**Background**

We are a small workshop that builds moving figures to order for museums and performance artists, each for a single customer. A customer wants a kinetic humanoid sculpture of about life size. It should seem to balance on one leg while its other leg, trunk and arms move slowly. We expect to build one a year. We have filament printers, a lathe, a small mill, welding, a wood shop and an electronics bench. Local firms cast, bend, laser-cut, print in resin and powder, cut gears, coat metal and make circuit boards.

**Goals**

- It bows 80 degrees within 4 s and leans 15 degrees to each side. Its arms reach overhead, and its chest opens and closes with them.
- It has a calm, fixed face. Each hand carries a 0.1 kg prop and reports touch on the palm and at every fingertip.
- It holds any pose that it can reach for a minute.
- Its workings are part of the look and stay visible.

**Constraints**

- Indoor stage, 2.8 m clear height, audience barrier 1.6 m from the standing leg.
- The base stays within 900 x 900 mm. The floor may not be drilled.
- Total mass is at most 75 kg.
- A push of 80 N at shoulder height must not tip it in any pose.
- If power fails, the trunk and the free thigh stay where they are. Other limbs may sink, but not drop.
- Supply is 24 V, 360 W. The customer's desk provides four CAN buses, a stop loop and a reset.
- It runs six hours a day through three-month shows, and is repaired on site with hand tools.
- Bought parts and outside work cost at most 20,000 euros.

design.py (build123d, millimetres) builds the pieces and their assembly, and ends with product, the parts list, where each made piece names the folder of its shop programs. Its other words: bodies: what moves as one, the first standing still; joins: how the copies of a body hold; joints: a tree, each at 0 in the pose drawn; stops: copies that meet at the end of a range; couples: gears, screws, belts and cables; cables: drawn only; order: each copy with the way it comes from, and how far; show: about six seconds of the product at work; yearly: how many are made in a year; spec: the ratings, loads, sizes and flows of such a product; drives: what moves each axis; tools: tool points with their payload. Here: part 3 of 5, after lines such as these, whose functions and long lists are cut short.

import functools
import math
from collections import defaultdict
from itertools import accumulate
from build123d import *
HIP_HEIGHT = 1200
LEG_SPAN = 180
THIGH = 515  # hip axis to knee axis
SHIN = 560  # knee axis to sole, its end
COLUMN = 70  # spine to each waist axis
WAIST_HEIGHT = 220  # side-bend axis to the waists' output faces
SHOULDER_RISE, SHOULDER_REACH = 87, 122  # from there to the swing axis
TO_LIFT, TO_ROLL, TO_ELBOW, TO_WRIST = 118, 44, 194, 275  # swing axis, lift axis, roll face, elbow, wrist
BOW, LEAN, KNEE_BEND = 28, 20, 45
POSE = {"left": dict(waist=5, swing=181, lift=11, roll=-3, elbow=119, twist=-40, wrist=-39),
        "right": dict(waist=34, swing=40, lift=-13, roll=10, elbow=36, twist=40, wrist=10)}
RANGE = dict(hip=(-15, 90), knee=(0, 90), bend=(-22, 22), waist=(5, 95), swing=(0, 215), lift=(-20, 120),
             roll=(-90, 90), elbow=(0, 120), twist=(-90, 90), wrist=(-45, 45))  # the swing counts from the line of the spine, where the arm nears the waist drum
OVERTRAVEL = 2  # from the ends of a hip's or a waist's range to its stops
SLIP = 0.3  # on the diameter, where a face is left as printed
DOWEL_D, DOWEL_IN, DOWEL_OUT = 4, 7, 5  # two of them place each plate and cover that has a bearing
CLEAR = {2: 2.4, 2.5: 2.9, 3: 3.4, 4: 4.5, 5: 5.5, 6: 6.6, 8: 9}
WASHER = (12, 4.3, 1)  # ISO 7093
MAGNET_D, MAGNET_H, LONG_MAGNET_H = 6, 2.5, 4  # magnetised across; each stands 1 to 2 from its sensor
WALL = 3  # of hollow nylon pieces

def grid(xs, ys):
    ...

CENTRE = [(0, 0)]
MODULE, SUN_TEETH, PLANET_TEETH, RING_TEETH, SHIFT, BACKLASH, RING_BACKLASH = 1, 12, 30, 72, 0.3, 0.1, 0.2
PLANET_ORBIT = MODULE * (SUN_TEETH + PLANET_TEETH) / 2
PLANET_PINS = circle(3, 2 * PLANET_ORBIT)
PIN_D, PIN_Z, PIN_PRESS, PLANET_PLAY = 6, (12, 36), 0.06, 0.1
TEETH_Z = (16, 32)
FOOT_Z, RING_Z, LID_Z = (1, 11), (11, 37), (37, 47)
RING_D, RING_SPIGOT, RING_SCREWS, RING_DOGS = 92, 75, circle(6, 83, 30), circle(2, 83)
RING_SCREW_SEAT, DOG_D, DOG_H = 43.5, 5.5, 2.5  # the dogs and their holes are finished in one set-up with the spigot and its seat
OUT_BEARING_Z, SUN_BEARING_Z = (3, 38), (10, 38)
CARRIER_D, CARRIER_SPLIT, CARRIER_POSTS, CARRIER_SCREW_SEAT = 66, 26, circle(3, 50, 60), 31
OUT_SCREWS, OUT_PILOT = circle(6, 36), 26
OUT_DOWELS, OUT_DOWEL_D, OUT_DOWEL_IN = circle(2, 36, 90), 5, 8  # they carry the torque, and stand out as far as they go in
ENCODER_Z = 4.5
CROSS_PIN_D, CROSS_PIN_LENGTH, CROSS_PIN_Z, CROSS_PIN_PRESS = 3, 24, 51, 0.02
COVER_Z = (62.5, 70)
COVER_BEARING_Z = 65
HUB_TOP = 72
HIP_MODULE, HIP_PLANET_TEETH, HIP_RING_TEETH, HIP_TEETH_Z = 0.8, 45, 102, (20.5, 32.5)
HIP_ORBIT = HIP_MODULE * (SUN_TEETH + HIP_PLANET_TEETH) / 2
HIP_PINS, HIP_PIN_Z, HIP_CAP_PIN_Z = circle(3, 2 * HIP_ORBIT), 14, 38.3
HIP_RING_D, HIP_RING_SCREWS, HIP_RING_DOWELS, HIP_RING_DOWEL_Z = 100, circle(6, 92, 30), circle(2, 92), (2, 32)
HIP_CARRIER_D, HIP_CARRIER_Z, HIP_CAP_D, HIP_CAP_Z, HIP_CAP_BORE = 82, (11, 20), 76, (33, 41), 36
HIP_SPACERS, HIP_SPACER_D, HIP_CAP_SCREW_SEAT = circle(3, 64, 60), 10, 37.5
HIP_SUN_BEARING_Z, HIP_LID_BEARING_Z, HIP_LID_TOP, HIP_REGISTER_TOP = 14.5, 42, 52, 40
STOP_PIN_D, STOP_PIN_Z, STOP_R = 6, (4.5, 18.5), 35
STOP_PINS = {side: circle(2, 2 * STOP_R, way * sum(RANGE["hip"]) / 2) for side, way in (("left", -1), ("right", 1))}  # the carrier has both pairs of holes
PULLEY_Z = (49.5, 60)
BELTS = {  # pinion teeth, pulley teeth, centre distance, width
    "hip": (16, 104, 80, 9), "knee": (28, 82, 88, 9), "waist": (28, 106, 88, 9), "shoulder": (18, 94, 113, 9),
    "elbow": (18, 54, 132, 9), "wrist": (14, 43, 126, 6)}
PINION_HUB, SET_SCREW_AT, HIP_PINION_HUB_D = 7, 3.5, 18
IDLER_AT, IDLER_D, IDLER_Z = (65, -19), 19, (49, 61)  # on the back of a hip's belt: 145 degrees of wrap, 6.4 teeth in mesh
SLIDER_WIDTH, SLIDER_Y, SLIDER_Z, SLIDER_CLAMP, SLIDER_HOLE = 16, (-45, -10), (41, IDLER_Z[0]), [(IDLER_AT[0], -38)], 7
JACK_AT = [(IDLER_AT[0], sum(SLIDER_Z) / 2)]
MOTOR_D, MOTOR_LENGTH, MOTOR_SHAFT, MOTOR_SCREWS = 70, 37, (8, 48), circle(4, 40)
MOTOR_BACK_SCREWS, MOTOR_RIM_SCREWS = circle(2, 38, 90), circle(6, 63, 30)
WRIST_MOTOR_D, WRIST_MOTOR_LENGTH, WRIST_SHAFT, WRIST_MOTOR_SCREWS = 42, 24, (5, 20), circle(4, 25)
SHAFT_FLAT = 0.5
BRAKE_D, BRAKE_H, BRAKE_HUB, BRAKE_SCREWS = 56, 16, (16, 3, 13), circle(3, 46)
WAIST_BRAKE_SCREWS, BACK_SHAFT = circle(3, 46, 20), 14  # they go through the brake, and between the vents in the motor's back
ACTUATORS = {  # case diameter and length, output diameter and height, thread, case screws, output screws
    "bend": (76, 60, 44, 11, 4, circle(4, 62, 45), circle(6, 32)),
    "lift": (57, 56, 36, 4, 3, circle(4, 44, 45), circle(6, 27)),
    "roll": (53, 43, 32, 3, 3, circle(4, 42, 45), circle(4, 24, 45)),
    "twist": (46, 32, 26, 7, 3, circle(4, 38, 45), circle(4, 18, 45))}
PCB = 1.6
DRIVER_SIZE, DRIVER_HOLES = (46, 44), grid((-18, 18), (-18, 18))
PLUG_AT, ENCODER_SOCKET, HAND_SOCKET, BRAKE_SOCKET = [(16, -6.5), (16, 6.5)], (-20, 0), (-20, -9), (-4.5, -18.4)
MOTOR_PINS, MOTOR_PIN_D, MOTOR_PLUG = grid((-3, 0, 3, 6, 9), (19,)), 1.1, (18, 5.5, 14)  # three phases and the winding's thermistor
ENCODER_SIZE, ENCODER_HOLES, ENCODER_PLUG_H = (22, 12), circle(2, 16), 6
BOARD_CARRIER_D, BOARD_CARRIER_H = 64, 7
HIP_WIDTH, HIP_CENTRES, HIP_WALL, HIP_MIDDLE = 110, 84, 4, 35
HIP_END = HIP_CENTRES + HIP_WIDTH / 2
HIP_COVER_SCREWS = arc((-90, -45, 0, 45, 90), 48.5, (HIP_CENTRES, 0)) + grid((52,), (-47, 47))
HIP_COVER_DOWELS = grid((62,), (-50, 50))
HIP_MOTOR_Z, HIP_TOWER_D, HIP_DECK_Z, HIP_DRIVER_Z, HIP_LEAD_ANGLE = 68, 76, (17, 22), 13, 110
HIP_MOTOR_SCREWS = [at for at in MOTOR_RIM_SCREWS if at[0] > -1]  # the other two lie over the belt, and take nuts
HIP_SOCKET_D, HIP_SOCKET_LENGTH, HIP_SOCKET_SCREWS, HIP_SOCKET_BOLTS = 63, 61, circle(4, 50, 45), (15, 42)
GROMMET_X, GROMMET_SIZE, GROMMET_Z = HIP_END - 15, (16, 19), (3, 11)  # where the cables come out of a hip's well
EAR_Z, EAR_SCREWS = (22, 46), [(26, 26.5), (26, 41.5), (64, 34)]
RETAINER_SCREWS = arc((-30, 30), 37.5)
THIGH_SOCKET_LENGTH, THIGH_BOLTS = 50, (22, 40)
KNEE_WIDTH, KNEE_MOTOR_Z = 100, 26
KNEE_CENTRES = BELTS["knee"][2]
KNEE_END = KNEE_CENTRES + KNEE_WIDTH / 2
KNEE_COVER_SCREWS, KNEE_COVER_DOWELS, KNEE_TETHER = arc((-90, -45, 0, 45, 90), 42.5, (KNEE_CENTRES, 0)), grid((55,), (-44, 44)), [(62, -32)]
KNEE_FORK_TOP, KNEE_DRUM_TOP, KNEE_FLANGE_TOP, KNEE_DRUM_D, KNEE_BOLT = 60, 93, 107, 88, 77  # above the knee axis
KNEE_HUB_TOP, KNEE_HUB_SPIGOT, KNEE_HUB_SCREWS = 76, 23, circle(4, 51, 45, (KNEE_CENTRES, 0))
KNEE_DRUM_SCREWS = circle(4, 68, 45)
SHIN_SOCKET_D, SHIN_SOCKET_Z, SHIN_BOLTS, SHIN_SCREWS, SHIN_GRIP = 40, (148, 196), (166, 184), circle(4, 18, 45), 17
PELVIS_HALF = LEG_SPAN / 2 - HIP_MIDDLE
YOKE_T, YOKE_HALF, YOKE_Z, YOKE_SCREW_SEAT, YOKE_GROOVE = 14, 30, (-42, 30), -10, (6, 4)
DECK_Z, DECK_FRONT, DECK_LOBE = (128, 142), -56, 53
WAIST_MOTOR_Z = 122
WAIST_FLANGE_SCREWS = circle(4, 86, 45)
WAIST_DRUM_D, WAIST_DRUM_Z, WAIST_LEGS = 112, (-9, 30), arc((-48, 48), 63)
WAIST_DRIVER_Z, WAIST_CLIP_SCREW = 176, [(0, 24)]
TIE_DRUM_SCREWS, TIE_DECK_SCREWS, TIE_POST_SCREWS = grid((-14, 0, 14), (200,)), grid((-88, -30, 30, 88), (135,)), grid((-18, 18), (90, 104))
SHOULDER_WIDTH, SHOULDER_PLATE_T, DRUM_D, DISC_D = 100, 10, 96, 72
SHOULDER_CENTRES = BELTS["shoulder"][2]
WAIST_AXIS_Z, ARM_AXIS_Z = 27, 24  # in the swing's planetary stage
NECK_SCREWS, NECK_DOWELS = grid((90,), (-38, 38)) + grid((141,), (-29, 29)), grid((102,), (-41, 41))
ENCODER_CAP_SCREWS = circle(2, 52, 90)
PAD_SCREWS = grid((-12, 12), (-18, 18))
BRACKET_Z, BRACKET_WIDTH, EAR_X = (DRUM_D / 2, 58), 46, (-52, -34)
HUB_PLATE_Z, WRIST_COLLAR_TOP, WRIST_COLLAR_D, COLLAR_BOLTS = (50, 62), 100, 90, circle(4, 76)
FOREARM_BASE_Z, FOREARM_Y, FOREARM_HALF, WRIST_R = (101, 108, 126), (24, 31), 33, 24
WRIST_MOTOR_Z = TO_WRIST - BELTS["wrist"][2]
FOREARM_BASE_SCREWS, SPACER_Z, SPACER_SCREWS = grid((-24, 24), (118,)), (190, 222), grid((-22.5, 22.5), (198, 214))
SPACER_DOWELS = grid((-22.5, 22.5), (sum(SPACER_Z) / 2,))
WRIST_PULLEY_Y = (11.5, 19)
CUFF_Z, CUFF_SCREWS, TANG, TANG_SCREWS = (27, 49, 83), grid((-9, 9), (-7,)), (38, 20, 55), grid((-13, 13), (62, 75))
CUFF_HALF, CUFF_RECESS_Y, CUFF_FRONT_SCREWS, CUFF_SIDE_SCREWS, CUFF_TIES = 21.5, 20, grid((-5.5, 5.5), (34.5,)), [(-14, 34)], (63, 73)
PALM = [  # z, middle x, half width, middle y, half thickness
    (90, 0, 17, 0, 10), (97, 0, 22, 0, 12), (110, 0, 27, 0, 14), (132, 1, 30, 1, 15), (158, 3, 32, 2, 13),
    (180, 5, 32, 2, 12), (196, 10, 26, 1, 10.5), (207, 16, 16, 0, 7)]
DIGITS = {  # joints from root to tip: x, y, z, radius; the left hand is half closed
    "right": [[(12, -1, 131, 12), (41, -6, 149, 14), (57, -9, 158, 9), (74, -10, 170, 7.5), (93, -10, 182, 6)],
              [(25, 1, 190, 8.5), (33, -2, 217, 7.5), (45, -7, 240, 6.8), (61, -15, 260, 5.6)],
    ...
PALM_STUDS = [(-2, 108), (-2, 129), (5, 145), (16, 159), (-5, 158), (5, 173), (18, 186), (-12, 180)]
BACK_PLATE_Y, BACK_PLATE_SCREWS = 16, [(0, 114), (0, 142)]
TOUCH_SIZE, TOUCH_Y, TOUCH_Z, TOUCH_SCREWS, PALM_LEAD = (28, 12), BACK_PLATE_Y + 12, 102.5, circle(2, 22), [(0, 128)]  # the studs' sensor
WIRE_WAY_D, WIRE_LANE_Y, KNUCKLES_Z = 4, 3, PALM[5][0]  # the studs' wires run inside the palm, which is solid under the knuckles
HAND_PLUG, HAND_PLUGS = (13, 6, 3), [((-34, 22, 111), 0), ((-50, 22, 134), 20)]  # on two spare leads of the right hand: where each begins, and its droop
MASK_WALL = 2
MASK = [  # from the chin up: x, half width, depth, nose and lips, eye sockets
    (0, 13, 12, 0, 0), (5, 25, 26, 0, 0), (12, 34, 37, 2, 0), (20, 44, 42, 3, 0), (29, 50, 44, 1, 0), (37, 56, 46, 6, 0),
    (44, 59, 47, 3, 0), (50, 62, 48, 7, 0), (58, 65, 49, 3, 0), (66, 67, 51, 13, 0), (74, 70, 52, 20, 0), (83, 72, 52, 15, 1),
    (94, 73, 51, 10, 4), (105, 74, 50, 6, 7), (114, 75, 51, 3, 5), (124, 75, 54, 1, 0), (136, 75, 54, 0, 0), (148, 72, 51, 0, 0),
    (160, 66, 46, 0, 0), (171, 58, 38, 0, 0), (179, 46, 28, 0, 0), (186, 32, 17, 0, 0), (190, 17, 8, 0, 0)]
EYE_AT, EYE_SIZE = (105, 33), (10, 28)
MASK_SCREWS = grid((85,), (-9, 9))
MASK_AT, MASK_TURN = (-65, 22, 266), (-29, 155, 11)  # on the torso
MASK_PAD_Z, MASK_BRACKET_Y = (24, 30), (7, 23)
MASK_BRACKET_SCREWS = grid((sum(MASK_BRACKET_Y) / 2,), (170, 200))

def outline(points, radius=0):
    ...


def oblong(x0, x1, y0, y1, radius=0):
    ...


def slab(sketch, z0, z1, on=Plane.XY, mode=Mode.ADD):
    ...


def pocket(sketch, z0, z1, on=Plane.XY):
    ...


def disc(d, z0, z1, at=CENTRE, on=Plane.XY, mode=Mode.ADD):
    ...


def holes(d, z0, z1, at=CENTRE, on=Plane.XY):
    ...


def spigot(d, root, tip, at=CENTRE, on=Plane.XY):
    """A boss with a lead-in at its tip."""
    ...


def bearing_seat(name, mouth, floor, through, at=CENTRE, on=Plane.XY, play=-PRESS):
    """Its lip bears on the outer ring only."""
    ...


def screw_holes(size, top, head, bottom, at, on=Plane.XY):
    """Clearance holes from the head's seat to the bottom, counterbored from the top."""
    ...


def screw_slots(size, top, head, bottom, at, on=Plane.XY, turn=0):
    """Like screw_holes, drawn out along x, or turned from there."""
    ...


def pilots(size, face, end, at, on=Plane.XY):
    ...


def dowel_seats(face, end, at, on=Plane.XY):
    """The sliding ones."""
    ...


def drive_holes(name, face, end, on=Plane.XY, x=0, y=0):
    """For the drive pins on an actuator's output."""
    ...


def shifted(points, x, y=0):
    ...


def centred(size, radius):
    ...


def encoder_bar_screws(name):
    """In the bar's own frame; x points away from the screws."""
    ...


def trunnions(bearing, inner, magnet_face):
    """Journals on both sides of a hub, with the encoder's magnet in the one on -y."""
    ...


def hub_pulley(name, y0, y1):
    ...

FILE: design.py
def make_forearm_base():
    low, step, high = FOREARM_BASE_Z
    with BuildPart() as base:
        spigot(WRIST_COLLAR_D - 4, low, step)
        slab(oblong(-FOREARM_HALF + 2, FOREARM_HALF - 2, -FOREARM_Y[0], FOREARM_Y[0], 2), step, high)
        pocket(oblong(-FOREARM_HALF, FOREARM_HALF, -13, 13), step, high - 8)
        pocket(oblong(-17, 17, -17, 17, 4), step, high)
        screw_holes(3, step, step - 1, low, ACTUATORS["twist"][6])
        drive_holes("twist", low, step)
        for side in (-1, 1):
            pilots(3, side * FOREARM_Y[0], side * (FOREARM_Y[0] - 10), FOREARM_BASE_SCREWS, Plane.XZ)
    return base.part


def forearm_plate(side):
    inner, outer, top = side * FOREARM_Y[0], side * FOREARM_Y[1], FOREARM_BASE_Z[1]
    with BuildSketch(Plane.XZ.offset(inner)) as shape:
        with BuildLine():
            Polyline((-WRIST_R, TO_WRIST), (-FOREARM_HALF, WRIST_MOTOR_Z), (-FOREARM_HALF + 3, top), (FOREARM_HALF - 3, top), (FOREARM_HALF, WRIST_MOTOR_Z), (WRIST_R, TO_WRIST))
            ThreePointArc((WRIST_R, TO_WRIST), (0, TO_WRIST + WRIST_R), (-WRIST_R, TO_WRIST))
        make_face()
    part = extrude(shape.sketch, FOREARM_Y[1] - FOREARM_Y[0], dir=(0, -side, 0))
    chamfer(part.faces().sort_by(Axis.Y)[0 if side > 0 else -1].edges(), 1.5)
    bearing_seat("6802", inner, inner + side * 5, outer, [(0, TO_WRIST)], Plane.XZ)
    screw_holes(3, outer, outer - side * 3, inner, FOREARM_BASE_SCREWS + SPACER_SCREWS, Plane.XZ)
    dowel_seats(inner, inner + side * (DOWEL_OUT + 0.5), SPACER_DOWELS, Plane.XZ)


def make_forearm_motor_plate():
    posts, face = shifted(DRIVER_HOLES, 0, WRIST_MOTOR_Z), FOREARM_Y[1]
    with BuildPart() as plate:
        forearm_plate(1)
        disc(6, face, face + 3.5, posts, Plane.XZ)
        pilots(2.5, face + 3.5, face - 4, posts, Plane.XZ)
        holes(10, *FOREARM_Y, [(0, WRIST_MOTOR_Z)], Plane.XZ)
        screw_slots(3, face, face - 3, FOREARM_Y[0], shifted(WRIST_MOTOR_SCREWS, 0, WRIST_MOTOR_Z), Plane.XZ, 90)
        pilots(3, face, FOREARM_Y[0], [(y, TO_WRIST - x) for x, y in encoder_bar_screws("wrist")], Plane.XZ)
        holes(6, *FOREARM_Y, [(0, WRIST_MOTOR_Z + 29)], Plane.XZ)  # the motor's leads
    return plate.part


def make_forearm_plain_plate():
    with BuildPart() as plate:
        forearm_plate(-1)
    return plate.part


def make_forearm_spacer():
    with BuildPart() as spacer:
        slab(oblong(-27, 27, -FOREARM_Y[0], FOREARM_Y[0], 2), *SPACER_Z)
        pocket(oblong(-18, 18, -16, FOREARM_Y[0] + 4, 3), *SPACER_Z)  # the belt passes here
        for side in (-1, 1):
            pilots(3, side * FOREARM_Y[0], side * (FOREARM_Y[0] - 10), SPACER_SCREWS, Plane.XZ)
            dowel_seats(side * FOREARM_Y[0], side * (FOREARM_Y[0] - DOWEL_IN), SPACER_DOWELS, Plane.XZ)  # bonded in: a press fit would craze PETG
    return spacer.part


def make_wrist_hub():
    near, far = 1 - FOREARM_Y[0], WRIST_PULLEY_Y[0] - 1.2
    with BuildPart() as hub:
        disc(42, -far, -near, on=Plane.XZ)
        slab(oblong(-17, 17, near + 4, far - 1, 2), 0, CUFF_Z[0] + 4)
        hub_pulley("wrist", *WRIST_PULLEY_Y)
        trunnions("6802", FOREARM_Y[0], FOREARM_Y[1] + 0.6)
        holes(9, -FOREARM_Y[1], FOREARM_Y[0] - 2, on=Plane.XZ)
        holes(34, WALL - far, -near - 4, on=Plane.XZ)  # hollow
        pilots(3, CUFF_Z[0] + 4, CUFF_Z[0] - 7, CUFF_SCREWS)
    return hub.part


def make_cuff():
    top, step, end = CUFF_Z
    width, thick, floor = TANG
    with BuildPart() as cuff:
        slab(oblong(-CUFF_HALF, CUFF_HALF, -23, 16, 4), top, step)
        slab(oblong(-28, 28, -20, 18, 7), step, end)
        pocket(oblong(-17 - SLIP / 2, 17 + SLIP / 2, 5 - SLIP / 2 - FOREARM_Y[0], WRIST_PULLEY_Y[0] - 2.2 + SLIP / 2, 2), top, top + 4)
        pocket(centred((width + SLIP, thick + SLIP), 3), floor, end)
        pocket(oblong(-18, 18, -17, 12, 3), top + 8, floor - 4)  # hollow
        pocket(oblong(-14, 14, -10, 6, 3), floor - 4, floor)
        pocket(oblong(-24, 24, -8, 15, 4), floor + 4, end - 4)
        holes(CLEAR[3], top + 4, top + 8, CUFF_SCREWS)
        screw_holes(3, 20, thick / 2 + 4, 0, TANG_SCREWS, Plane.XZ)
        slab(oblong(-19, 19, -18, -10.5), top + 8, top + 11)
        pocket(oblong(-14, 14, top + 4, top + 11, 1), CUFF_RECESS_Y, 25, Plane.XZ)
        pilots(3, CUFF_RECESS_Y, CUFF_RECESS_Y - 11, CUFF_FRONT_SCREWS, Plane.XZ)
        for side in (-1, 1):
            pilots(3, side * CUFF_HALF, side * (CUFF_HALF - 9), CUFF_SIDE_SCREWS, Plane.YZ)
        for z in CUFF_TIES:  # grooves for the ties that hold the hand's leads
            for side in (-1, 1):
                pocket(Pos(side * 28, 0) * centred((2, 40), 0), z - 1.5, z + 1.5)
    return cuff.part


# ================================================================ hands and mask
def blend(rows, s):
    """The row whose first size is s, on a smooth curve through the rows that never overshoots them."""
    rates = [[(v - u) / (b[0] - a[0]) for u, v in zip(a, b)] for a, b in zip(rows, rows[1:])]
    slopes = [rates[0], *([2 * p * q / (p + q) if p * q > 0 else 0 for p, q in zip(a, b)] for a, b in zip(rates, rates[1:])), rates[-1]]
    k = min(sum(row[0] <= s for row in rows[1:]), len(rows) - 2)
    step = rows[k + 1][0] - rows[k][0]
    t = (s - rows[k][0]) / step
    return [(1 + 2 * t) * (1 - t) ** 2 * a + t * (1 - t) ** 2 * step * p + t * t * (3 - 2 * t) * b + t * t * (t - 1) * step * q
            for a, b, p, q in zip(rows[k], rows[k + 1], slopes[k], slopes[k + 1])]


def evenly(rows, count):
    first, last = rows[0][0], rows[-1][0]
    return [blend(rows, first + (last - first) * k / (count - 1)) for k in range(count)]


def stud_face(x, z):
    """A stud's seat, just under the skin of the palm."""
    _, middle, half, y, thick = blend(PALM, z)
    return round(thick * math.sqrt(1 - ((x - middle) / half) ** 2) - y - 1.5)


def knuckle(joints, part):
    """The plane across a digit, that part of the way along it, facing outward."""
    bones = [Vector(j[:3]) for j in joints]
    path, across = Edge.make_spline(bones), (bones[1] - bones[0]).cross(bones[-1] - bones[0])
    return Plane(path @ part, x_dir=(path % part).cross(across), z_dir=path % part)


def digit(joints):
    """Round sections at even steps along its bones; the last is the blunt tip's."""
    radii = [r for _, r in evenly([(k, joint[3]) for k, joint in enumerate(joints)], 13)]
    radii[-1] *= 0.65
    return Solid.make_loft([Wire.make_circle(r, knuckle(joints, k / 12)) for k, r in enumerate(radii)])


def hand_shape(digits):
    width, thick, floor = TANG
    with BuildPart() as hand:
        for z, x, half, y, deep in evenly(PALM, 13):
            with BuildSketch(Plane.XY.offset(z)):
                with Locations((x, y)):
                    Ellipse(half, deep)
        loft()
        slab(centred((width, thick), 3), floor, CUFF_Z[2] + 1)
        slab(centred((26, 12), 5), CUFF_Z[2] + 1, PALM[1][0])
        for z, x, half, y, deep in evenly(PALM, 13)[1:-3]:  # hollow
            with BuildSketch(Plane.XY.offset(z)):
                with Locations((x, y)):
                    Ellipse(half - 2.5, deep - 2.5)
        loft(mode=Mode.SUBTRACT)
        pocket(centred((14, 5), 2), floor, PALM[2][0])
        pocket(centred((18, 13), 3), floor, CUFF_Z[2] - 4)
        for joints in digits:
            add(digit(joints))
        for joints in digits:
            pilots(2, 1, -7, CENTRE, knuckle(joints, 1))
        disc(9, -6, -BACK_PLATE_Y, BACK_PLATE_SCREWS, Plane.XZ)
        pocket(oblong(-30, 30, 96, 160), -BACK_PLATE_Y, -30, Plane.XZ)
        pilots(3, -BACK_PLATE_Y, 10 - BACK_PLATE_Y, BACK_PLATE_SCREWS, Plane.XZ)
        holes(WIRE_WAY_D, -8, -BACK_PLATE_Y, PALM_LEAD, Plane.XZ)
        pilots(3, thick / 2, thick / 2 - 10, TANG_SCREWS, Plane.XZ)
        for x, z in PALM_STUDS:
            face = stud_face(x, z)
            disc(5.6, face, face - 8, [(x, z)], Plane.XZ)
            holes(4.4, face, 20, [(x, z)], Plane.XZ)
            pilots(2, face, face - 9, [(x, z)], Plane.XZ)  # each stud pinches the bared end of its wire
            if z >= KNUCKLES_Z:
                holes(WIRE_WAY_D, z - 15, z + 2, [(x, WIRE_LANE_Y)])
    return hand.part


def make_right_hand():
    return hand_shape(DIGITS["right"])


def make_left_hand():
    with BuildPart() as hand:
        add(mirror(hand_shape(DIGITS["left"]), Plane.YZ, mode=Mode.PRIVATE))
    return hand.part


def make_hand_back():
    """Stiffens the hand and carries its touch board; its ribs and eyes take the ties of the leads."""
    y = BACK_PLATE_Y
    with BuildPart() as back:
        slab(outline([(-16, 96), (16, 96), (25, 118), (25, 152), (-25, 152), (-25, 118)], 4), -y, -y - 4, Plane.XZ)
        for x in (-19, -8, 8, 19):
            slab(Pos(x, 0) * oblong(-3.5, 3.5, 120, 150, 1.5), -y - 4, -y - 13, Plane.XZ)
            slab(Pos(x, 0) * oblong(-1.5, 1.5, 144 - abs(x), 152 - abs(x) - 1), -y - 13, -y - 23, Plane.XZ)
            holes(3, x - 2, x + 2, [(y + 19, 147.5 - abs(x))], Plane.YZ)
        slab(Pos(0, TOUCH_Z) * centred((TOUCH_SIZE[0], 7), 1), -y - 4, -TOUCH_Y, Plane.XZ)
        pilots(2, -TOUCH_Y, 6 - TOUCH_Y, shifted(TOUCH_SCREWS, 0, TOUCH_Z), Plane.XZ)
        holes(WIRE_WAY_D, -y, -y - 4, PALM_LEAD, Plane.XZ)
        holes(CLEAR[3], -y, -y - 4, BACK_PLATE_SCREWS, Plane.XZ)
    return back.part


def arch(x, half, depth, nose, socket):
    """A line across the face, from rim to rim."""
    points = []
    for k in range(21):
        angle = math.pi * k / 20
        y = half * (0.55 * math.cos(angle) + 0.45 * math.cos(angle) * abs(math.cos(angle)))
        height = depth * max(1 - abs(y / half) ** 2.3, 0) ** (1 / 2.1)
        ridge = nose * math.exp(-(y / min(max(19 - (x - 50) / 2, 12), 19)) ** 2) - socket * math.exp(-((abs(y) - EYE_AT[1]) / 15) ** 2)
        points.append(Vector(x, y, (height + ridge) * (0 < k < 20)))
    return Edge.make_spline(points, parameters=list(range(21)))

def face_section(row, before, after):
    """The wall between two arches; it is cut more obliquely toward chin and crown."""
    x, half, depth, nose, socket = row
    wide, deep = (min(MASK_WALL * math.hypot(1, (after[k] - before[k]) / (after[0] - before[0])), 2 * MASK_WALL) for k in (1, 2))
    outer, inner = arch(*row), arch(x, half - wide, depth - deep, 0.75 * nose, socket)
    return Wire([outer, Edge.make_line(outer @ 1, inner @ 1), inner, Edge.make_line(inner @ 0, outer @ 0)])


def mask_pad():
    """Stands inside the nose, and ends in the middle of its wall."""
    x = MASK_SCREWS[0][0]
    with BuildPart() as pad:
        middles = [arch(at, half - 1, depth - 1, 0.87 * nose, socket) for at, half, depth, nose, socket in (blend(MASK, x + k) for k in (-7, 0, 7))]
        add(Solid.make_loft([Wire([line, Edge.make_line(line @ 1, line @ 0)]) for line in middles]))
        slab(oblong(x - 6, x + 6, -15, 15, 3), MASK_PAD_Z[1], 80, mode=Mode.INTERSECT)
    return pad.part


def make_mask():
    """x runs from the chin to the crown, the face looks along z."""
    run = [0, *accumulate(math.dist(a[:3], b[:3]) for a, b in zip(MASK, MASK[1:]))]
    rows = [row[1:] for row in evenly([(s, *row) for s, row in zip(run, MASK)], 37)]
    with BuildPart() as mask:
        add(Solid.make_loft([face_section(*near) for near in zip(rows, rows[:1] + rows, rows[1:] + rows[-1:])]))
        for side in (-1, 1):
            with BuildSketch(Plane.XY.offset(10)):
                with BuildLine():
                    x, y = EYE_AT[0], side * EYE_AT[1]
                    corners = (x, y - EYE_SIZE[1] / 2), (x, y + EYE_SIZE[1] / 2)
                    for way in (-1, 1):
                        ThreePointArc(corners[0], (x + way * EYE_SIZE[0] / 2, y), corners[1])
                make_face()
            extrude(amount=70, dir=(0, 0, 1), mode=Mode.SUBTRACT)
        add(mask_pad())
        pilots(3, MASK_PAD_Z[1], MASK_PAD_Z[1] + 10, MASK_SCREWS)
    return mask.part


def make_mask_bracket():
    """Rises behind the tie plate, and reaches over the chin into the mask."""
    mask, (low, high) = Plane(Pos(*MASK_AT) * Rot(*MASK_TURN)), MASK_PAD_Z
    x = MASK_SCREWS[0][0]
    with BuildPart() as bracket:
        slab(outline([(DECK_FRONT, 160), (-44, 160), (-34, 205), (-34, 284), (-46, 296), (-58, 296), (-58, 282), (-51, 275), (-51, 220), (DECK_FRONT, 212)]),
             -MASK_BRACKET_Y[0], -MASK_BRACKET_Y[1], Plane.XZ)
        slab(outline([(-20, -2), (-20, -16), (14, -16), (x - 7, low - 8), (x - 7, high - 1), (x - 14, high - 1), (12, -2)]), 5, 18, Plane(mask.location * Plane.XZ.location))
        slab(oblong(x - 14, x + 7, -19, 16, 3), low, high, mask)
        holes(CLEAR[3], low, high, MASK_SCREWS, mask)
        pilots(3, DECK_FRONT, DECK_FRONT + 10, MASK_BRACKET_SCREWS, Plane.YZ)
    return bracket.part


# ================================================================ where every copy stands, and the order in which it goes in
places, bodies = defaultdict(list), defaultdict(list, frame=[])
joins, joints, stops, couples, drives, tools = [], [], [], [], [], []
X, Y, Z = (1, 0, 0), (0, 1, 0), (0, 0, 1)
MINUS_X, MINUS_Y, MINUS_Z = (-1, 0, 0), (0, -1, 0), (0, 0, -1)
FLIP, FRONT, SIDE = Rot(180, 0, 0), Plane.XZ.location, Plane.YZ.location


def point(frame, x=0, y=0, z=0):
    return [round(v, 4) for v in (frame * Pos(x, y, z)).position]


def way(frame, direction):
    return [round(v, 7) for v in (frame * Pos(*direction)).position - frame.position]


def spots(frame, points, z, side=1):
    """Places on a face, their z pointing out of it on the side given."""
    return [frame * Pos(x, y, z) * (Location() if side > 0 else FLIP) for x, y in points]


def turn_between(first, second):
    x, y, _ = way(first.inverse() * second, X)
    return math.degrees(math.atan2(y, x))


def hinge(name, on, moves, frame, axis, kind=None, pose=0):
    joints.append({"name": name, "type": "hinge", "on": on, "moves": moves, "at": point(frame), "axis": way(frame, axis)})
    if kind:
        joints[-1]["range"] = [end - pose for end in RANGE[kind]]


def end_stops(name, kind, pose, *between):
    stops.extend({"joint": name, "at": end + way * OVERTRAVEL - pose, "between": list(between)} for end, way in zip(RANGE[kind], (-1, 1)))


def coming(piece):
    """The name of the next copy of a piece."""
    return f"{piece}-{len(places[piece]) + 1}"


class Bench:
    """A sub-assembly and its steps. What is put in belongs to its body, unless another is named."""

    def __init__(self, name, body):
        self.name, self.body, self.steps = name, body, []

    def copy(self, piece, place, body=None):
        places[piece].append(place)
        bodies[body or self.body].append(name := f"{piece}-{len(places[piece])}")
        return name

    def step(self, names, frame, come, travel):
        self.steps.append({"put": names, "from": way(frame, come), "travel": travel} if self.steps else {"put": names})

    def put(self, piece, place, come=Z, travel=90, body=None, join=None):
        name = self.copy(piece, place, body)
        self.step([name], place, come, travel)
        if join:
            joins.append([name, *join])
        return name

    def many(self, piece, where, travel=70, body=None, join=None):
        names = [self.copy(piece, place, body) for place in where]
        self.step(names, where[0], Z, travel)
        joins.extend([name, *join] for name in names if join)
        return names

    def screws(self, piece, frame, points, z, side=1, body=None, sunk=15):
        length = float(piece.rpartition("x")[2])
        return self.many(piece, spots(frame, points, z, side), length + sunk, body)

    def inserts(self, size, host, frame, points, z, side=1, body=None):
        self.many(f"Insert M{size}", spots(frame, points, z, side), 20, body, (host, "press"))  # melted in with a hot tip

    def dowels(self, host, frame, points, z, side=1, body=None, join="press"):
        self.many(f"Dowel {DOWEL_D}x{DOWEL_IN + DOWEL_OUT}", spots(frame, points, z - side * DOWEL_IN, side), 20, body, (host, join))

    def output_dowels(self, carrier, frame):
        self.many(f"Dowel {OUT_DOWEL_D}x{2 * OUT_DOWEL_IN}", spots(frame, OUT_DOWELS, OUT_DOWEL_IN, -1), 20, join=(carrier, "press"))

    def washed_screw(self, piece, frame, points, z):
        self.many("Wide washer", spots(frame, points, z), 20)
        self.screws(piece, frame, points, z + WASHER[2])

    def unit(self, first, second, place, come=Z, travel=90):
        """A bought unit: (piece, body) for its fixed and its moving part."""
        names = [self.copy(piece, place, body) for piece, body in (first, second)]
        self.step(names, place, come, travel)
        return names

    def bearing(self, size, place, come, host, outer_body, inner_body, journal):
        """Pressed into its host and onto its journal; the smallest sits on steel, with retaining compound."""
        outer, inner = self.unit((f"Bearing {size} outer", outer_body), (f"Bearing {size} inner", inner_body), place, come, 70)
        joins.extend([[outer, host, "press"], [inner, journal, "glue" if size == "688" else "press"]])

    def take(self, other, frame, come, travel=120):
        self.steps += [{"group": other.name, "steps": other.steps}, {"put": [f"@{other.name}"], "from": way(frame, come), "travel": travel}]

    def cross_bolts(self, size, length, frame, half, heights):
        self.many(f"Nut M{size}", spots(frame * FRONT, grid((0,), heights), -half, -1), 30)
        self.screws(f"Screw M{size}x{length}", frame * FRONT, grid((0,), heights), half)

    def belt(self, name, frame, body=None):
        copy = self.copy(f"{name.capitalize()} belt", frame, body)
        self.steps.append({"put": [copy], "in_place": "wound"})  # endless: looped over its pulley, and tensioned by sliding the motor or the idler
        return copy


boards = {}


def driver(bench, name, at):
    """A driver board with its two power plugs and its motor's."""
    aside = Bench(f"{name} driver", bench.body)
    board = aside.put("Driver board", at)
    aside.many("Power plug", spots(at, PLUG_AT, PCB), 20, join=(board, "solder"))
    aside.put("Motor plug", at * Pos(*MOTOR_PINS[2], PCB), travel=20, join=(board, "solder"))
    bench.take(aside, at, Z, 70)
    bench.screws("Plastic screw 2.5x8", at, DRIVER_HOLES, PCB)
    boards[name] = (bench.body, at)


def driver_on_motor(bench, name, back):
    bench.put("Board carrier", back)
    bench.screws("Screw M3x6", back, MOTOR_BACK_SCREWS, 1.8)
    driver(bench, name, back * Pos(0, 0, BOARD_CARRIER_H))


def fit_pinion(bench, name, kind, at, come, bore):
    teeth, _, _, width = BELTS[kind]
    copy = bench.put(f"Pinion {teeth}T bore {bore}", at, come, 60, f"{name} rotor")
    bench.many("Set screw", spots(at * SIDE, [(0, -width / 2 - 0.75 - SET_SCREW_AT)], bore / 2 - SHAFT_FLAT + 4), 12, f"{name} rotor")
    return copy


def large_motor(bench, name, at, seat_depth, magnet_behind, piece="Motor"):
    """At its mounting face, by which it is screwed to a plate of that depth, if any."""
    case, rotor = bench.unit((f"{piece} case", bench.body), (f"{piece} rotor", f"{name} rotor"), at)
    if seat_depth:
        bench.screws(f"Screw M4x{seat_depth + 6}", at, MOTOR_SCREWS, -seat_depth, -1)
    hinge(f"{name} rotor", bench.body, f"{name} rotor", at, Z)
    end = at * Pos(0, 0, MOTOR_LENGTH) if magnet_behind else at * Pos(0, 0, -MOTOR_SHAFT[1]) * FLIP
    bench.put("Long magnet" if magnet_behind else "Magnet", end, travel=20, body=f"{name} rotor", join=(rotor, "glue"))
    return [case, rotor]


def belt_drive(name, driven, by, pinion_copy, pulley_copy, belt_copy, rated, peak, speed, brake=False):
    couples.append({"follows": f"{name} rotor", "drive": driven, "between": [pinion_copy, pulley_copy], "belt": belt_copy})
    drives.append({"joint": name, "by": by, "rated": round(rated, 1), "peak": round(peak, 1), "speed": speed, "brake": brake})


# A full bow with both arms stretched out takes the left hip over its rated torque, though not to its peak: the figure stays in it on the brake.
MOTOR_RATED, MOTOR_CONSTANT = 0.8, 0.19  # N m, and N m an ampere
CURRENT_LIMIT = {"hip": 5.5, "knee": 4.5, "waist": 4.5, "shoulder": 4.5, "elbow": 1.5, "wrist": 1.5}  # A, set in each driver to what its motor, belt and teeth bear
EFFICIENCY = {"steel": 0.9, "printed": 0.87}
GEARS = {"steel": (HIP_PLANET_TEETH, HIP_RING_TEETH, HIP_TEETH_Z), "printed": (PLANET_TEETH, RING_TEETH, TEETH_Z)}


def large_drive(name, kind, by, pinion_copy, pulley_copy, belt_copy, speed):
    gears = "steel" if kind == "hip" else "printed"
    ratio = BELTS[kind][1] / BELTS[kind][0] * (GEARS[gears][1] / SUN_TEETH + (kind != "shoulder")) * EFFICIENCY[gears]
    belt_drive(name, f"{name} sun", by, pinion_copy, pulley_copy, belt_copy, MOTOR_RATED * ratio, MOTOR_CONSTANT * CURRENT_LIMIT[kind] * ratio, speed, kind in ("hip", "waist"))


encoders = {}


def sun_and_planets(core, name, gears, ring_at, carrier_at, screw):
    """Into a carrier that has its bearing and its pins; the encoder reads the sun's end."""
    (planet_teeth, ring_teeth, teeth_z), steel = GEARS[gears], gears == "steel"
    turn, sun_body, planets = turn_between(ring_at, carrier_at), f"{name} sun", []
    sun_at = ring_at * Rot(0, 0, (1 + ring_teeth / SUN_TEETH) * turn)
    sun = core.put("Hip sun shaft" if steel else "Sun shaft", sun_at, body=sun_body)
    core.put("Magnet", sun_at * Pos(0, 0, SUN_BEARING_Z[0]) * FLIP, travel=20, body=sun_body, join=(sun, "glue"))
    encoders[name] = (core.body, carrier_at * Pos(0, 0, ENCODER_Z - PCB))
    core.put("Encoder board", encoders[name][1], MINUS_Z, 20)
    core.screws(screw, carrier_at, ENCODER_HOLES, ENCODER_Z - PCB, -1)
    for k in range(3):
        phase = (180 * (1 - planet_teeth % 2) - ring_teeth * turn) / planet_teeth
        at = carrier_at * Rot(0, 0, 120 * k) * Pos(HIP_ORBIT if steel else PLANET_ORBIT, 0) * Rot(0, 0, phase)
        planets.append(core.put("Hip planet" if steel else "Planet", at, body=f"{name} planet {k + 1}"))
        hinge(f"{name} planet {k + 1}", core.body, f"{name} planet {k + 1}", at * Pos(0, 0, sum(teeth_z) / 2), Z)
    return sun, sun_at, planets


def cross_pin(core, name, sun, sun_at):
    core.put("Cross pin", sun_at * SIDE * Pos(0, CROSS_PIN_Z, -CROSS_PIN_LENGTH / 2), travel=50, body=f"{name} sun", join=(sun, "press"))


def meshes(name, gears, sun, sun_at, planets, ring, on, sense, carrier_stands=False):
    """sense: the carrier's turn in the ring, about z, for one degree of the joint."""
    (planet_teeth, ring_teeth, teeth_z), sun_body = GEARS[gears], f"{name} sun"
    hinge(sun_body, on, sun_body, sun_at * Pos(0, 0, sum(teeth_z) / 2), Z)
    for k, planet in enumerate(planets):
        couples.append({"follows": f"{name} planet {k + 1}", "drive": name, "ratio": -sense * ring_teeth / planet_teeth, "between": [planet, ring], "planet": True})
    if carrier_stands:
        couples.append({"follows": sun_body, "drive": f"{name} planet 1", "ratio": -planet_teeth / SUN_TEETH, "between": [sun, planets[0]]})
    else:
        couples.append({"follows": sun_body, "drive": name, "ratio": sense * (1 + ring_teeth / SUN_TEETH), "between": [sun, planets[0]], "planet": True})


def planetary(bench, name, kind, foot, ring_at, carrier_at, ring_body, carrier_body, sense):
    """Builds a printed stage into its foot, up to the pulley. The sun runs in the carrier and in its cap; at the knee, in the carrier and in the cover."""
    sun_body = f"{name} sun"
    core, top, lid = Bench(f"{name} gears", carrier_body), Bench(f"{name} carrier cap", carrier_body), Bench(f"{name} lid", ring_body)

    carrier = core.put("Carrier", carrier_at)
    core.inserts(4, carrier, carrier_at, OUT_SCREWS, 0, -1)
    core.output_dowels(carrier, carrier_at)
    core.bearing("688", carrier_at * Pos(0, 0, SUN_BEARING_Z[0]), Z, carrier, carrier_body, sun_body, coming("Sun shaft"))
    core.many("Planet pin", spots(carrier_at, PLANET_PINS, PIN_Z[0]), join=(carrier, "press"))
    sun, sun_at, planets = sun_and_planets(core, name, "printed", ring_at, carrier_at, "Plastic screw 2x6")
    if kind != "knee":  # a shoulder's carrier rests by this bearing on the sun, and so on the outer plate
        cap = top.put("Carrier cap", carrier_at)
        top.bearing("688", carrier_at * Pos(0, 0, SUN_BEARING_Z[1]), MINUS_Z, cap, carrier_body, sun_body, sun)
        core.take(top, carrier_at, Z, 60)
    else:
        cap = core.put("Carrier cap", carrier_at, travel=60)
    core.screws("Plastic screw 3x16", carrier_at, CARRIER_POSTS, CARRIER_SCREW_SEAT)
    cross_pin(core, name, sun, sun_at)

    bench.bearing("6809", ring_at * Pos(0, 0, OUT_BEARING_Z[0]), Z, foot, ring_body, carrier_body, carrier)
    bench.take(core, ring_at, Z, 90)
    ring = bench.put("Ring gear", ring_at, body=ring_body)
    cover = lid.put("Drum lid" if kind == "shoulder" else "Gear lid", ring_at)
    lid.bearing("6809", ring_at * Pos(0, 0, OUT_BEARING_Z[1]), MINUS_Z, cover, ring_body, carrier_body, cap)
    if kind == "shoulder":
        lid.inserts(4, cover, ring_at * SIDE, [(x, sum(LID_Z) / 2) for x, _ in PAD_SCREWS[::2]], DRUM_D / 2)
    bench.take(lid, ring_at, Z, 60)
    bench.screws("Plastic screw 3x40", ring_at, RING_SCREWS, RING_SCREW_SEAT, body=ring_body)
    meshes(name, "printed", sun, sun_at, planets, ring, carrier_body if kind == "shoulder" else ring_body, sense, kind == "shoulder")
    return bench.put(f"{kind.capitalize()} pulley", sun_at, travel=50, body=sun_body), sun_at


def hip_planetary(bench, side, housing, ring_at, carrier_at):
    """Builds a steel stage into its housing, up to the pulley."""
    name = f"{side} hip"
    core, lid = Bench(f"{name} gears", "pelvis"), Bench(f"{name} lid", bench.body)
    carrier = core.put("Hip carrier", carrier_at)
    core.output_dowels(carrier, carrier_at)
    pins = core.many("Stop pin", spots(carrier_at, STOP_PINS[side], STOP_PIN_Z[1], -1), 30, join=(carrier, "press"))
    core.bearing("688", carrier_at * Pos(0, 0, HIP_SUN_BEARING_Z), Z, carrier, "pelvis", f"{name} sun", coming("Hip sun shaft"))
    core.many("Hip planet pin", spots(carrier_at, HIP_PINS, HIP_PIN_Z), join=(carrier, "press"))
    sun, sun_at, planets = sun_and_planets(core, name, "steel", ring_at, carrier_at, "Screw M2x6")
    core.many("Carrier spacer", spots(carrier_at, HIP_SPACERS, HIP_CARRIER_Z[1]), 30)
    cap = core.put("Hip carrier cap", carrier_at, travel=60)
    core.screws("Screw M4x25", carrier_at, HIP_SPACERS, HIP_CAP_SCREW_SEAT)
    cross_pin(core, name, sun, sun_at)

    bench.bearing("6809", ring_at * Pos(0, 0, OUT_BEARING_Z[0]), Z, housing, bench.body, "pelvis", carrier)
    bench.many("Ring dowel", spots(ring_at, HIP_RING_DOWELS, HIP_RING_DOWEL_Z[0]), join=(housing, "press"))
    bench.take(core, ring_at, Z, 90)
    ring = bench.put("Hip ring gear", ring_at)
    cover = lid.put("Hip lid", ring_at)
    lid.bearing("6809", ring_at * Pos(0, 0, HIP_LID_BEARING_Z), MINUS_Z, cover, bench.body, "pelvis", cap)
    bench.take(lid, ring_at, Z, 60)
    bench.screws("Plastic screw 3x40", ring_at, HIP_RING_SCREWS, RING_SCREW_SEAT)
    meshes(name, "steel", sun, sun_at, planets, ring, bench.body, -SIDES[side])
    end_stops(name, "hip", BOW, pins[0], housing)
    return bench.put("Hip pulley", sun_at, travel=50, body=f"{name} sun"), sun_at


def hub_cap(bench, name, sun_at):
    bench.put("Hub cap", sun_at, travel=30, body=f"{name} sun")
    bench.screws("Screw M4x12", sun_at, CENTRE, HUB_TOP + 2, body=f"{name} sun")  # with thread locker, as are all screws that go into steel or aluminium


def retained_bearing(bench, name, at, cover, pulley, sun_at):
    bench.bearing("6809", at * Pos(0, 0, COVER_BEARING_Z), Z, cover, bench.body, f"{name} sun", pulley)
    bench.put("Retainer", at, travel=30)
    bench.screws("Plastic screw 3x10", at, RETAINER_SCREWS, COVER_Z[1] + 3)
    hub_cap(bench, name, sun_at)


BELT_Z = sum(PULLEY_Z) / 2
PELVIS = Pos(0, LEG_SPAN / 2, HIP_HEIGHT) * Rot(0, -BOW, 0)
TORSO = PELVIS * Rot(-LEAN, 0, 0)
HIPS = {"left": Plane((0, HIP_MIDDLE, HIP_HEIGHT), MINUS_Z, MINUS_Y).location, "right": Plane((0, LEG_SPAN - HIP_MIDDLE, HIP_HEIGHT), MINUS_Z, Y).location}
THIGH_AT = Pos(0, LEG_SPAN, HIP_HEIGHT - THIGH)
SHIN_AT = THIGH_AT * Rot(0, 180 - KNEE_BEND, 0)
KNEE = SHIN_AT * Plane((0, HIP_MIDDLE, 0), Z, MINUS_Y).location
SIDES = {"left": -1, "right": 1}


def hip(side, body):
    name, at, motor = f"{side} hip", HIPS[side], BELTS["hip"][2]
    yoke_at = PELVIS * Pos(0, SIDES[side] * PELVIS_HALF, 0) * Plane((0, 0, 0), (-SIDES[side], 0, 0), (0, SIDES[side], 0)).location
    bench, idler, drive = Bench(name, body), Bench(f"{name} idler", body), Bench(f"{name} motor", body)
    brake_at, idler_at, motor_at = at * Pos(motor, 0, HIP_DECK_Z[1]), at * Pos(*IDLER_AT, IDLER_Z[0]), at * Pos(motor, 0, HIP_MOTOR_Z)
    housing = bench.put("Hip housing", at)
    bench.inserts(5, housing, at * SIDE, shifted(HIP_SOCKET_SCREWS, 0, HIP_MIDDLE), HIP_END)
    bench.inserts(4, housing, at, SLIDER_CLAMP, SLIDER_Z[0])
    bench.inserts(4, housing, at * FRONT, JACK_AT, HIP_WIDTH / 2)
    bench.dowels(housing, at, HIP_COVER_DOWELS, COVER_Z[0])
    bench.put("Cable grommet", at * Pos(GROMMET_X, 0), MINUS_Z, 30, join=(housing, "press"))
    bench.unit(("Brake body", body), ("Brake hub", f"{name} rotor"), brake_at)
    bench.screws("Screw M3x8", brake_at, BRAKE_SCREWS, HIP_DECK_Z[0] + 3 - HIP_DECK_Z[1], -1)
    pulley, sun_at = hip_planetary(bench, side, housing, at, yoke_at)
    idler.put("Idler slider", at)
    _, roller = idler.unit(("Idler inner", body), ("Idler roller", f"{name} idler"), idler_at, travel=30)
    idler.screws("Screw M6x20", at, [IDLER_AT], IDLER_Z[1])
    bench.take(idler, at, Z, 60)
    bench.many("Wide washer", spots(at, SLIDER_CLAMP, SLIDER_Z[1]), 40)
    band = bench.belt("hip", at * Pos(0, 0, BELT_Z))
    by = large_motor(drive, name, motor_at, None, False)
    over_belt = [screw for screw in MOTOR_RIM_SCREWS if screw not in HIP_MOTOR_SCREWS]
    drive.many("Nut M3", spots(motor_at, over_belt, 0, -1), 20)
    drive.screws("Screw M3x45", motor_at, over_belt, MOTOR_LENGTH)
    small = fit_pinion(drive, name, "hip", at * Pos(motor, 0, BELT_Z) * FLIP, Z, 8)
    bench.take(drive, at, Z)
    bench.screws("Plastic screw 3x50", motor_at, HIP_MOTOR_SCREWS, MOTOR_LENGTH)
    bench.many("Jack screw", spots(at * FRONT, JACK_AT, HIP_WIDTH / 2), 20)
    bench.screws("Screw M4x16", at, SLIDER_CLAMP, SLIDER_Z[1] + WASHER[2], sunk=60)
    hinge(f"{name} idler", body, f"{name} idler", idler_at, Z)
    couples.append({"follows": f"{name} idler", "drive": f"{name} sun", "between": [roller, pulley], "belt": band, "crossed": True})
    driver(bench, name, at * Pos(motor, 0, HIP_DRIVER_Z + PCB) * Rot(0, 0, 90) * FLIP)
    cover = bench.put("Hip cover", at, travel=60)
    bench.screws("Plastic screw 3x16", at, HIP_COVER_SCREWS, COVER_Z[1] - 1.5)
    retained_bearing(bench, name, at, cover, pulley, sun_at)
    for turn in (-90, 90):
        ear_at = at * Pos(0, 0, sum(EAR_Z) / 2) * Rot(turn, 0, 0) * Pos(0, 0, HIP_WIDTH / 2)
        bench.put("Hip ear", ear_at, travel=30)
        bench.screws("Plastic screw 3x12", ear_at, shifted(EAR_SCREWS, 0, -sum(EAR_Z) / 2), 4)
    bench.put("Hip yoke", yoke_at, MINUS_Z, 30, "pelvis")
    bench.screws("Screw M4x16", yoke_at, OUT_SCREWS, YOKE_SCREW_SEAT, -1, "pelvis")
    large_drive(name, "hip", by, small, pulley, band, 30)
    return bench


def right_leg():
    leg, knee, lid = hip("right", "right thigh"), Bench("knee", "shin"), Bench("knee cover", "shin")
    under_hip = Pos(0, LEG_SPAN, HIP_HEIGHT - HIP_END) * Rot(0, 180, 0)
    leg.put("Thigh socket", under_hip)
    leg.screws("Screw M5x20", under_hip, HIP_SOCKET_SCREWS, 11)
    leg.put("Thigh tube", THIGH_AT * Pos(0, 0, KNEE_FORK_TOP), MINUS_Z)
    leg.cross_bolts(5, 45, under_hip, 18, THIGH_BOLTS)

    housing, motor_at = knee.put("Knee housing", KNEE), KNEE * Pos(KNEE_CENTRES, 0, KNEE_MOTOR_Z) * FLIP
    knee.dowels(housing, KNEE, KNEE_COVER_DOWELS, COVER_Z[0])
    by = large_motor(knee, "knee", motor_at, 4, True)
    driver_on_motor(knee, "knee", motor_at * Pos(0, 0, MOTOR_LENGTH) * Rot(0, 0, 180))
    pulley, sun_at = planetary(knee, "knee", "knee", housing, KNEE, THIGH_AT * Pos(0, HIP_MIDDLE, 0) * FRONT, "shin", "right thigh", -1)
    small = fit_pinion(knee, "knee", "knee", KNEE * Pos(KNEE_CENTRES, 0, BELT_Z), Z, 8)
    band = knee.belt("knee", KNEE * Pos(0, 0, BELT_Z))
    knee.bearing("688", KNEE * Pos(KNEE_CENTRES, 0, COVER_BEARING_Z), Z, coming("Knee hub"), "shin", "knee rotor", by[1])
    cover = lid.put("Knee cover", KNEE)
    lid.many("Nut M4", spots(KNEE, KNEE_TETHER, COVER_Z[0], -1), 20)
    lid.washed_screw("Screw M4x16", KNEE, KNEE_TETHER, COVER_Z[1])
    knee.take(lid, KNEE, Z, 40)
    knee.screws("Plastic screw 3x16", KNEE, KNEE_COVER_SCREWS, COVER_Z[1] - 1.5)
    knee.put("Knee hub", KNEE, travel=40)
    knee.screws("Plastic screw 3x10", KNEE, KNEE_HUB_SCREWS, COVER_Z[1] + 3)
    retained_bearing(knee, "knee", KNEE, cover, pulley, sun_at)
    knee.put("Shin socket", SHIN_AT)
    knee.screws("Plastic screw 3x12", SHIN_AT, SHIN_SCREWS, KNEE_END + 1)
    shin = knee.put("Shin tube", SHIN_AT * Pos(0, 0, SHIN_SOCKET_Z[0]))
    knee.cross_bolts(4, 40, SHIN_AT, SHIN_GRIP, SHIN_BOLTS)
    knee.put("Shin foot", SHIN_AT * Pos(0, 0, SHIN) * FLIP, MINUS_Z, join=(shin, "press"))
    large_drive("knee", "knee", by, small, pulley, band, 45)

    knee.body = "right thigh"
    fork = knee.put("Knee fork", THIGH_AT, Y)
    knee.screws("Screw M4x16", THIGH_AT * Pos(0, HIP_MIDDLE, 0) * FRONT, OUT_SCREWS, -8, -1)
    knee.inserts(4, fork, THIGH_AT, KNEE_DRUM_SCREWS, KNEE_FORK_TOP)
    knee.put("Knee drum", THIGH_AT)
    knee.put("Knee flange", THIGH_AT)
    knee.screws("Screw M4x50", THIGH_AT, KNEE_DRUM_SCREWS, KNEE_FLANGE_TOP - 5)
    leg.take(knee, THIGH_AT, MINUS_Z)
    leg.cross_bolts(5, 55, THIGH_AT, 24, [KNEE_BOLT])
    hinge("right hip", "pelvis", "right thigh", HIPS["right"], Z, "hip", BOW)
    hinge("knee", "right thigh", "shin", KNEE, Z, "knee", KNEE_BEND)
    return leg


def frames(side):
    """The chain from the spine to a hand."""
    out, pose, at = SIDES[side], POSE[side], {}
    at["column"] = TORSO * Pos(0, out * COLUMN, 0)
    at["chest"] = at["column"] * Pos(0, 0, WAIST_HEIGHT) * Rot(0, 0, -out * pose["waist"])
    at["swing"] = at["chest"] * Plane((-SHOULDER_REACH, -out * WAIST_AXIS_Z, SHOULDER_RISE), X, (0, out, 0)).location
    at["bracket"] = at["chest"] * Pos(-SHOULDER_REACH, out * (ARM_AXIS_Z - WAIST_AXIS_Z), SHOULDER_RISE) * Rot(0, pose["swing"] - 180, 0)
    at["drum"] = at["bracket"] * Plane((0, -out * ARM_AXIS_Z, 0), Z, (0, out, 0)).location
    at["shell"] = at["bracket"] * Pos(0, 0, TO_LIFT) * Rot(-out * pose["lift"], 0, 0)
    at["upper arm"] = at["shell"] * Pos(0, 0, TO_ROLL) * Rot(0, 0, pose["roll"])
    at["elbow"] = at["upper arm"] * Pos(0, 0, TO_ELBOW) * Rot(0, -pose["elbow"], 0)
    at["forearm"] = at["elbow"] * Rot(0, 0, pose["twist"] - 90)
    at["hand"] = at["forearm"] * Pos(0, 0, TO_WRIST) * Rot(0, pose["wrist"], 0)
    return at


AT = {side: frames(side) for side in SIDES}


def waist(deck, side):
    name, column, motor = f"{side} waist", AT[side]["column"], BELTS["waist"][2]
    at, flange_at = column * Pos(0, 0, WAIST_HEIGHT) * FLIP, column * Pos(motor, 0, WAIST_MOTOR_Z)
    stage, drive = Bench(name, "torso"), Bench(f"{name} motor", "torso")
    drum = stage.put("Waist drum", at)
    stage.inserts(4, drum, at, WAIST_LEGS, WAIST_HEIGHT - DECK_Z[1])
    stage.inserts(4, drum, column * SIDE, TIE_DRUM_SCREWS, DECK_FRONT, -1)
    stage.screws("Plastic screw 3x8", at * SIDE, WAIST_CLIP_SCREW, WAIST_DRUM_D / 2)
    pulley, sun_at = planetary(stage, name, "waist", drum, at, AT[side]["chest"] * FLIP, "torso", f"{side} chest", SIDES[side])
    hub_cap(stage, name, sun_at)
    drive.put("Waist motor flange", flange_at)
    by = large_motor(drive, name, flange_at * FLIP, DECK_Z[0] - WAIST_MOTOR_Z, False, "Waist motor")
    brake_at = flange_at * FLIP * Pos(0, 0, MOTOR_LENGTH)
    drive.unit(("Waist brake body", "torso"), ("Waist brake hub", f"{name} rotor"), brake_at)
    drive.screws("Screw M3x20", brake_at, WAIST_BRAKE_SCREWS, BRAKE_H)
    deck.take(drive, column, MINUS_Z)
    deck.screws("Plastic screw 3x16", flange_at, WAIST_FLANGE_SCREWS, 0, -1)
    small = fit_pinion(deck, name, "waist", column * Pos(motor, 0, WAIST_HEIGHT - BELT_Z), Z, 8)
    deck.take(stage, column, Z)
    deck.screws("Screw M4x16", column, WAIST_LEGS, DECK_Z[0] + 6, -1)
    band = deck.belt("waist", at * Pos(0, 0, BELT_Z))
    driver(deck, name, column * Pos(motor, 0, WAIST_DRIVER_Z) * Rot(0, 0, -90 * SIDES[side]))
    large_drive(name, "waist", by, small, pulley, band, 45)
    hinge(name, "torso", f"{side} chest", AT[side]["chest"], (0, 0, -SIDES[side]), "waist", POSE[side]["waist"])
    end_stops(name, "waist", POSE[side]["waist"], coming(f"{side.capitalize()} neck"), drum)


def shoulder(robot, side):
    name, chest, at, drum_at = f"{side} swing", f"{side} chest", AT[side]["swing"], AT[side]["drum"]
    frame, drum, lid = Bench(f"{side} shoulder", chest), Bench(f"{name} drum", f"{side} bracket"), Bench(f"{name} plate", chest)
    foot = drum.put("Drum foot", drum_at)
    drum.inserts(4, foot, drum_at * SIDE, [(x, sum(FOOT_Z) / 2) for x, _ in PAD_SCREWS[::2]], DRUM_D / 2)
    pulley, sun_at = planetary(drum, name, "shoulder", foot, drum_at, at, f"{side} bracket", chest, -SIDES[side])
    drum.put("Arm bracket", AT[side]["bracket"])
    drum.screws("Screw M4x12", AT[side]["bracket"], PAD_SCREWS, BRACKET_Z[0] + 6)
    neck_copy = frame.put(f"{side.capitalize()} neck", AT[side]["chest"])
    for face, out in ((0, -1), (COVER_Z[0], 1)):
        frame.inserts(4, neck_copy, at, NECK_SCREWS, face, out)
        frame.dowels(neck_copy, at, NECK_DOWELS, face, out)
    frame.put("Shoulder inner plate", at, MINUS_Z)
    frame.screws("Screw M4x16", at, NECK_SCREWS, -8, -1)
    frame.take(drum, at, Z)
    frame.screws("Screw M4x12", at, OUT_SCREWS, -4, -1)
    cap_at = at * Pos(0, 0, -SHOULDER_PLATE_T) * FLIP
    frame.put("Encoder cap", cap_at, travel=30)
    frame.screws("Plastic screw 3x10", cap_at, ENCODER_CAP_SCREWS, 3)
    robot.body = chest
    robot.take(frame, AT[side]["chest"], Z)
    robot.screws("Screw M4x20", AT[side]["chest"], OUT_SCREWS, 12)
    band = robot.belt("shoulder", at * Pos(0, 0, BELT_Z))
    plate, motor_at = lid.put("Shoulder outer plate", at), at * Pos(SHOULDER_CENTRES, 0, COVER_Z[1])
    by = large_motor(lid, name, motor_at, 4, True)
    small = fit_pinion(lid, name, "shoulder", at * Pos(SHOULDER_CENTRES, 0, BELT_Z), MINUS_Z, 8)
    driver_on_motor(lid, name, motor_at * Pos(0, 0, MOTOR_LENGTH))
    robot.take(lid, at, Z)
    robot.screws("Screw M4x16", at, NECK_SCREWS, COVER_Z[1])
    robot.bearing("6809", at * Pos(0, 0, COVER_BEARING_Z), Z, plate, chest, f"{name} sun", pulley)
    robot.put("Shoulder disc", sun_at, travel=30, body=f"{name} sun")
    robot.screws("Screw M4x16", sun_at, CENTRE, HUB_TOP + 6, body=f"{name} sun")
    large_drive(name, "shoulder", by, small, pulley, band, 60)
    hinge(name, chest, f"{side} bracket", AT[side]["bracket"], Y, "swing", POSE[side]["swing"])


ACTUATOR_RATINGS = {"bend": (31, 70, 45), "lift": (11, 30, 60), "roll": (3.5, 9, 90), "twist": (1.3, 4, 120)}  # N m rated and peak, degrees a second


def actuator(bench, joint, kind, case_at, output_at, case_body, output_body, come):
    """The output stands turned against the case."""
    names = [bench.copy(f"{kind.capitalize()} actuator case", case_at, case_body), bench.copy(f"{kind.capitalize()} actuator output", output_at, output_body)]
    bench.step(names, case_at, come, 100)
    rated, peak, speed = ACTUATOR_RATINGS[kind]
    drives.append({"joint": joint, "by": names, "rated": rated, "peak": peak, "speed": speed, "brake": kind == "bend"})


def encoder(bench, name, kind, at):
    aside = Bench(f"{name} encoder", bench.body)
    aside.put(f"{kind.capitalize()} encoder bar", at)
    encoders[name] = (bench.body, at * Pos(0, 0, 5.2) * FLIP)
    aside.put("Encoder board", encoders[name][1], travel=20)
    aside.screws("Plastic screw 2x6", at, ENCODER_HOLES, 5.2 - PCB, -1)
    bench.take(aside, at, Z, 30)
    bench.screws("Plastic screw 3x12", at, encoder_bar_screws(kind), 5)


def hand(side):
    at, bench = AT[side]["hand"], Bench(f"{side} hand", f"{side} hand")
    hub = bench.put("Wrist hub", at)
    bench.put("Magnet", at * FRONT * Pos(0, 0, FOREARM_Y[1] + 0.6 - MAGNET_H), travel=20, join=(hub, "glue"))
    bench.put(f"{side.capitalize()} cuff", at)
    bench.screws("Plastic screw 3x12", at, CUFF_SCREWS, CUFF_Z[0] + 8, sunk=50)
    bench.screws("Plastic screw 3x10", at * FRONT, CUFF_FRONT_SCREWS, CUFF_RECESS_Y)
    for out in (-1, 1):
        bench.screws("Plastic screw 3x8", at * SIDE, CUFF_SIDE_SCREWS, out * CUFF_HALF, out)
    bench.put(f"{side.capitalize()} hand", at)
    bench.screws("Plastic screw 3x12", at * FRONT, TANG_SCREWS, TANG[1] / 2 + 4)
    bench.put("Hand back", at, Y)
    bench.screws("Plastic screw 3x12", at * FRONT, BACK_PLATE_SCREWS, -BACK_PLATE_Y - 4, -1)
    touch_at = at * FRONT * Pos(0, TOUCH_Z, -TOUCH_Y) * FLIP
    bench.put("Touch board", touch_at, travel=20)
    bench.screws("Plastic screw 2x6", touch_at, TOUCH_SCREWS, PCB)
    for start, droop in HAND_PLUGS if side == "right" else []:
        bench.put("Hand plug", at * Pos(*start) * Rot(0, droop - 90, 0), travel=20)
    bench.many("Hand stud", [at * FRONT * Pos(SIDES[side] * x, z, stud_face(x, z)) for x, z in PALM_STUDS], 12)
    for finger in DIGITS[side]:
        bench.put("Hand stud", at * knuckle([(SIDES[side] * x, y, z) for x, y, z, _ in finger], 1).location, travel=12)
    tools.append({"on": f"{side.capitalize()} hand-1", "at": point(at, 0, -15, 150), "payload_kg": 0.1})
    return bench, hub
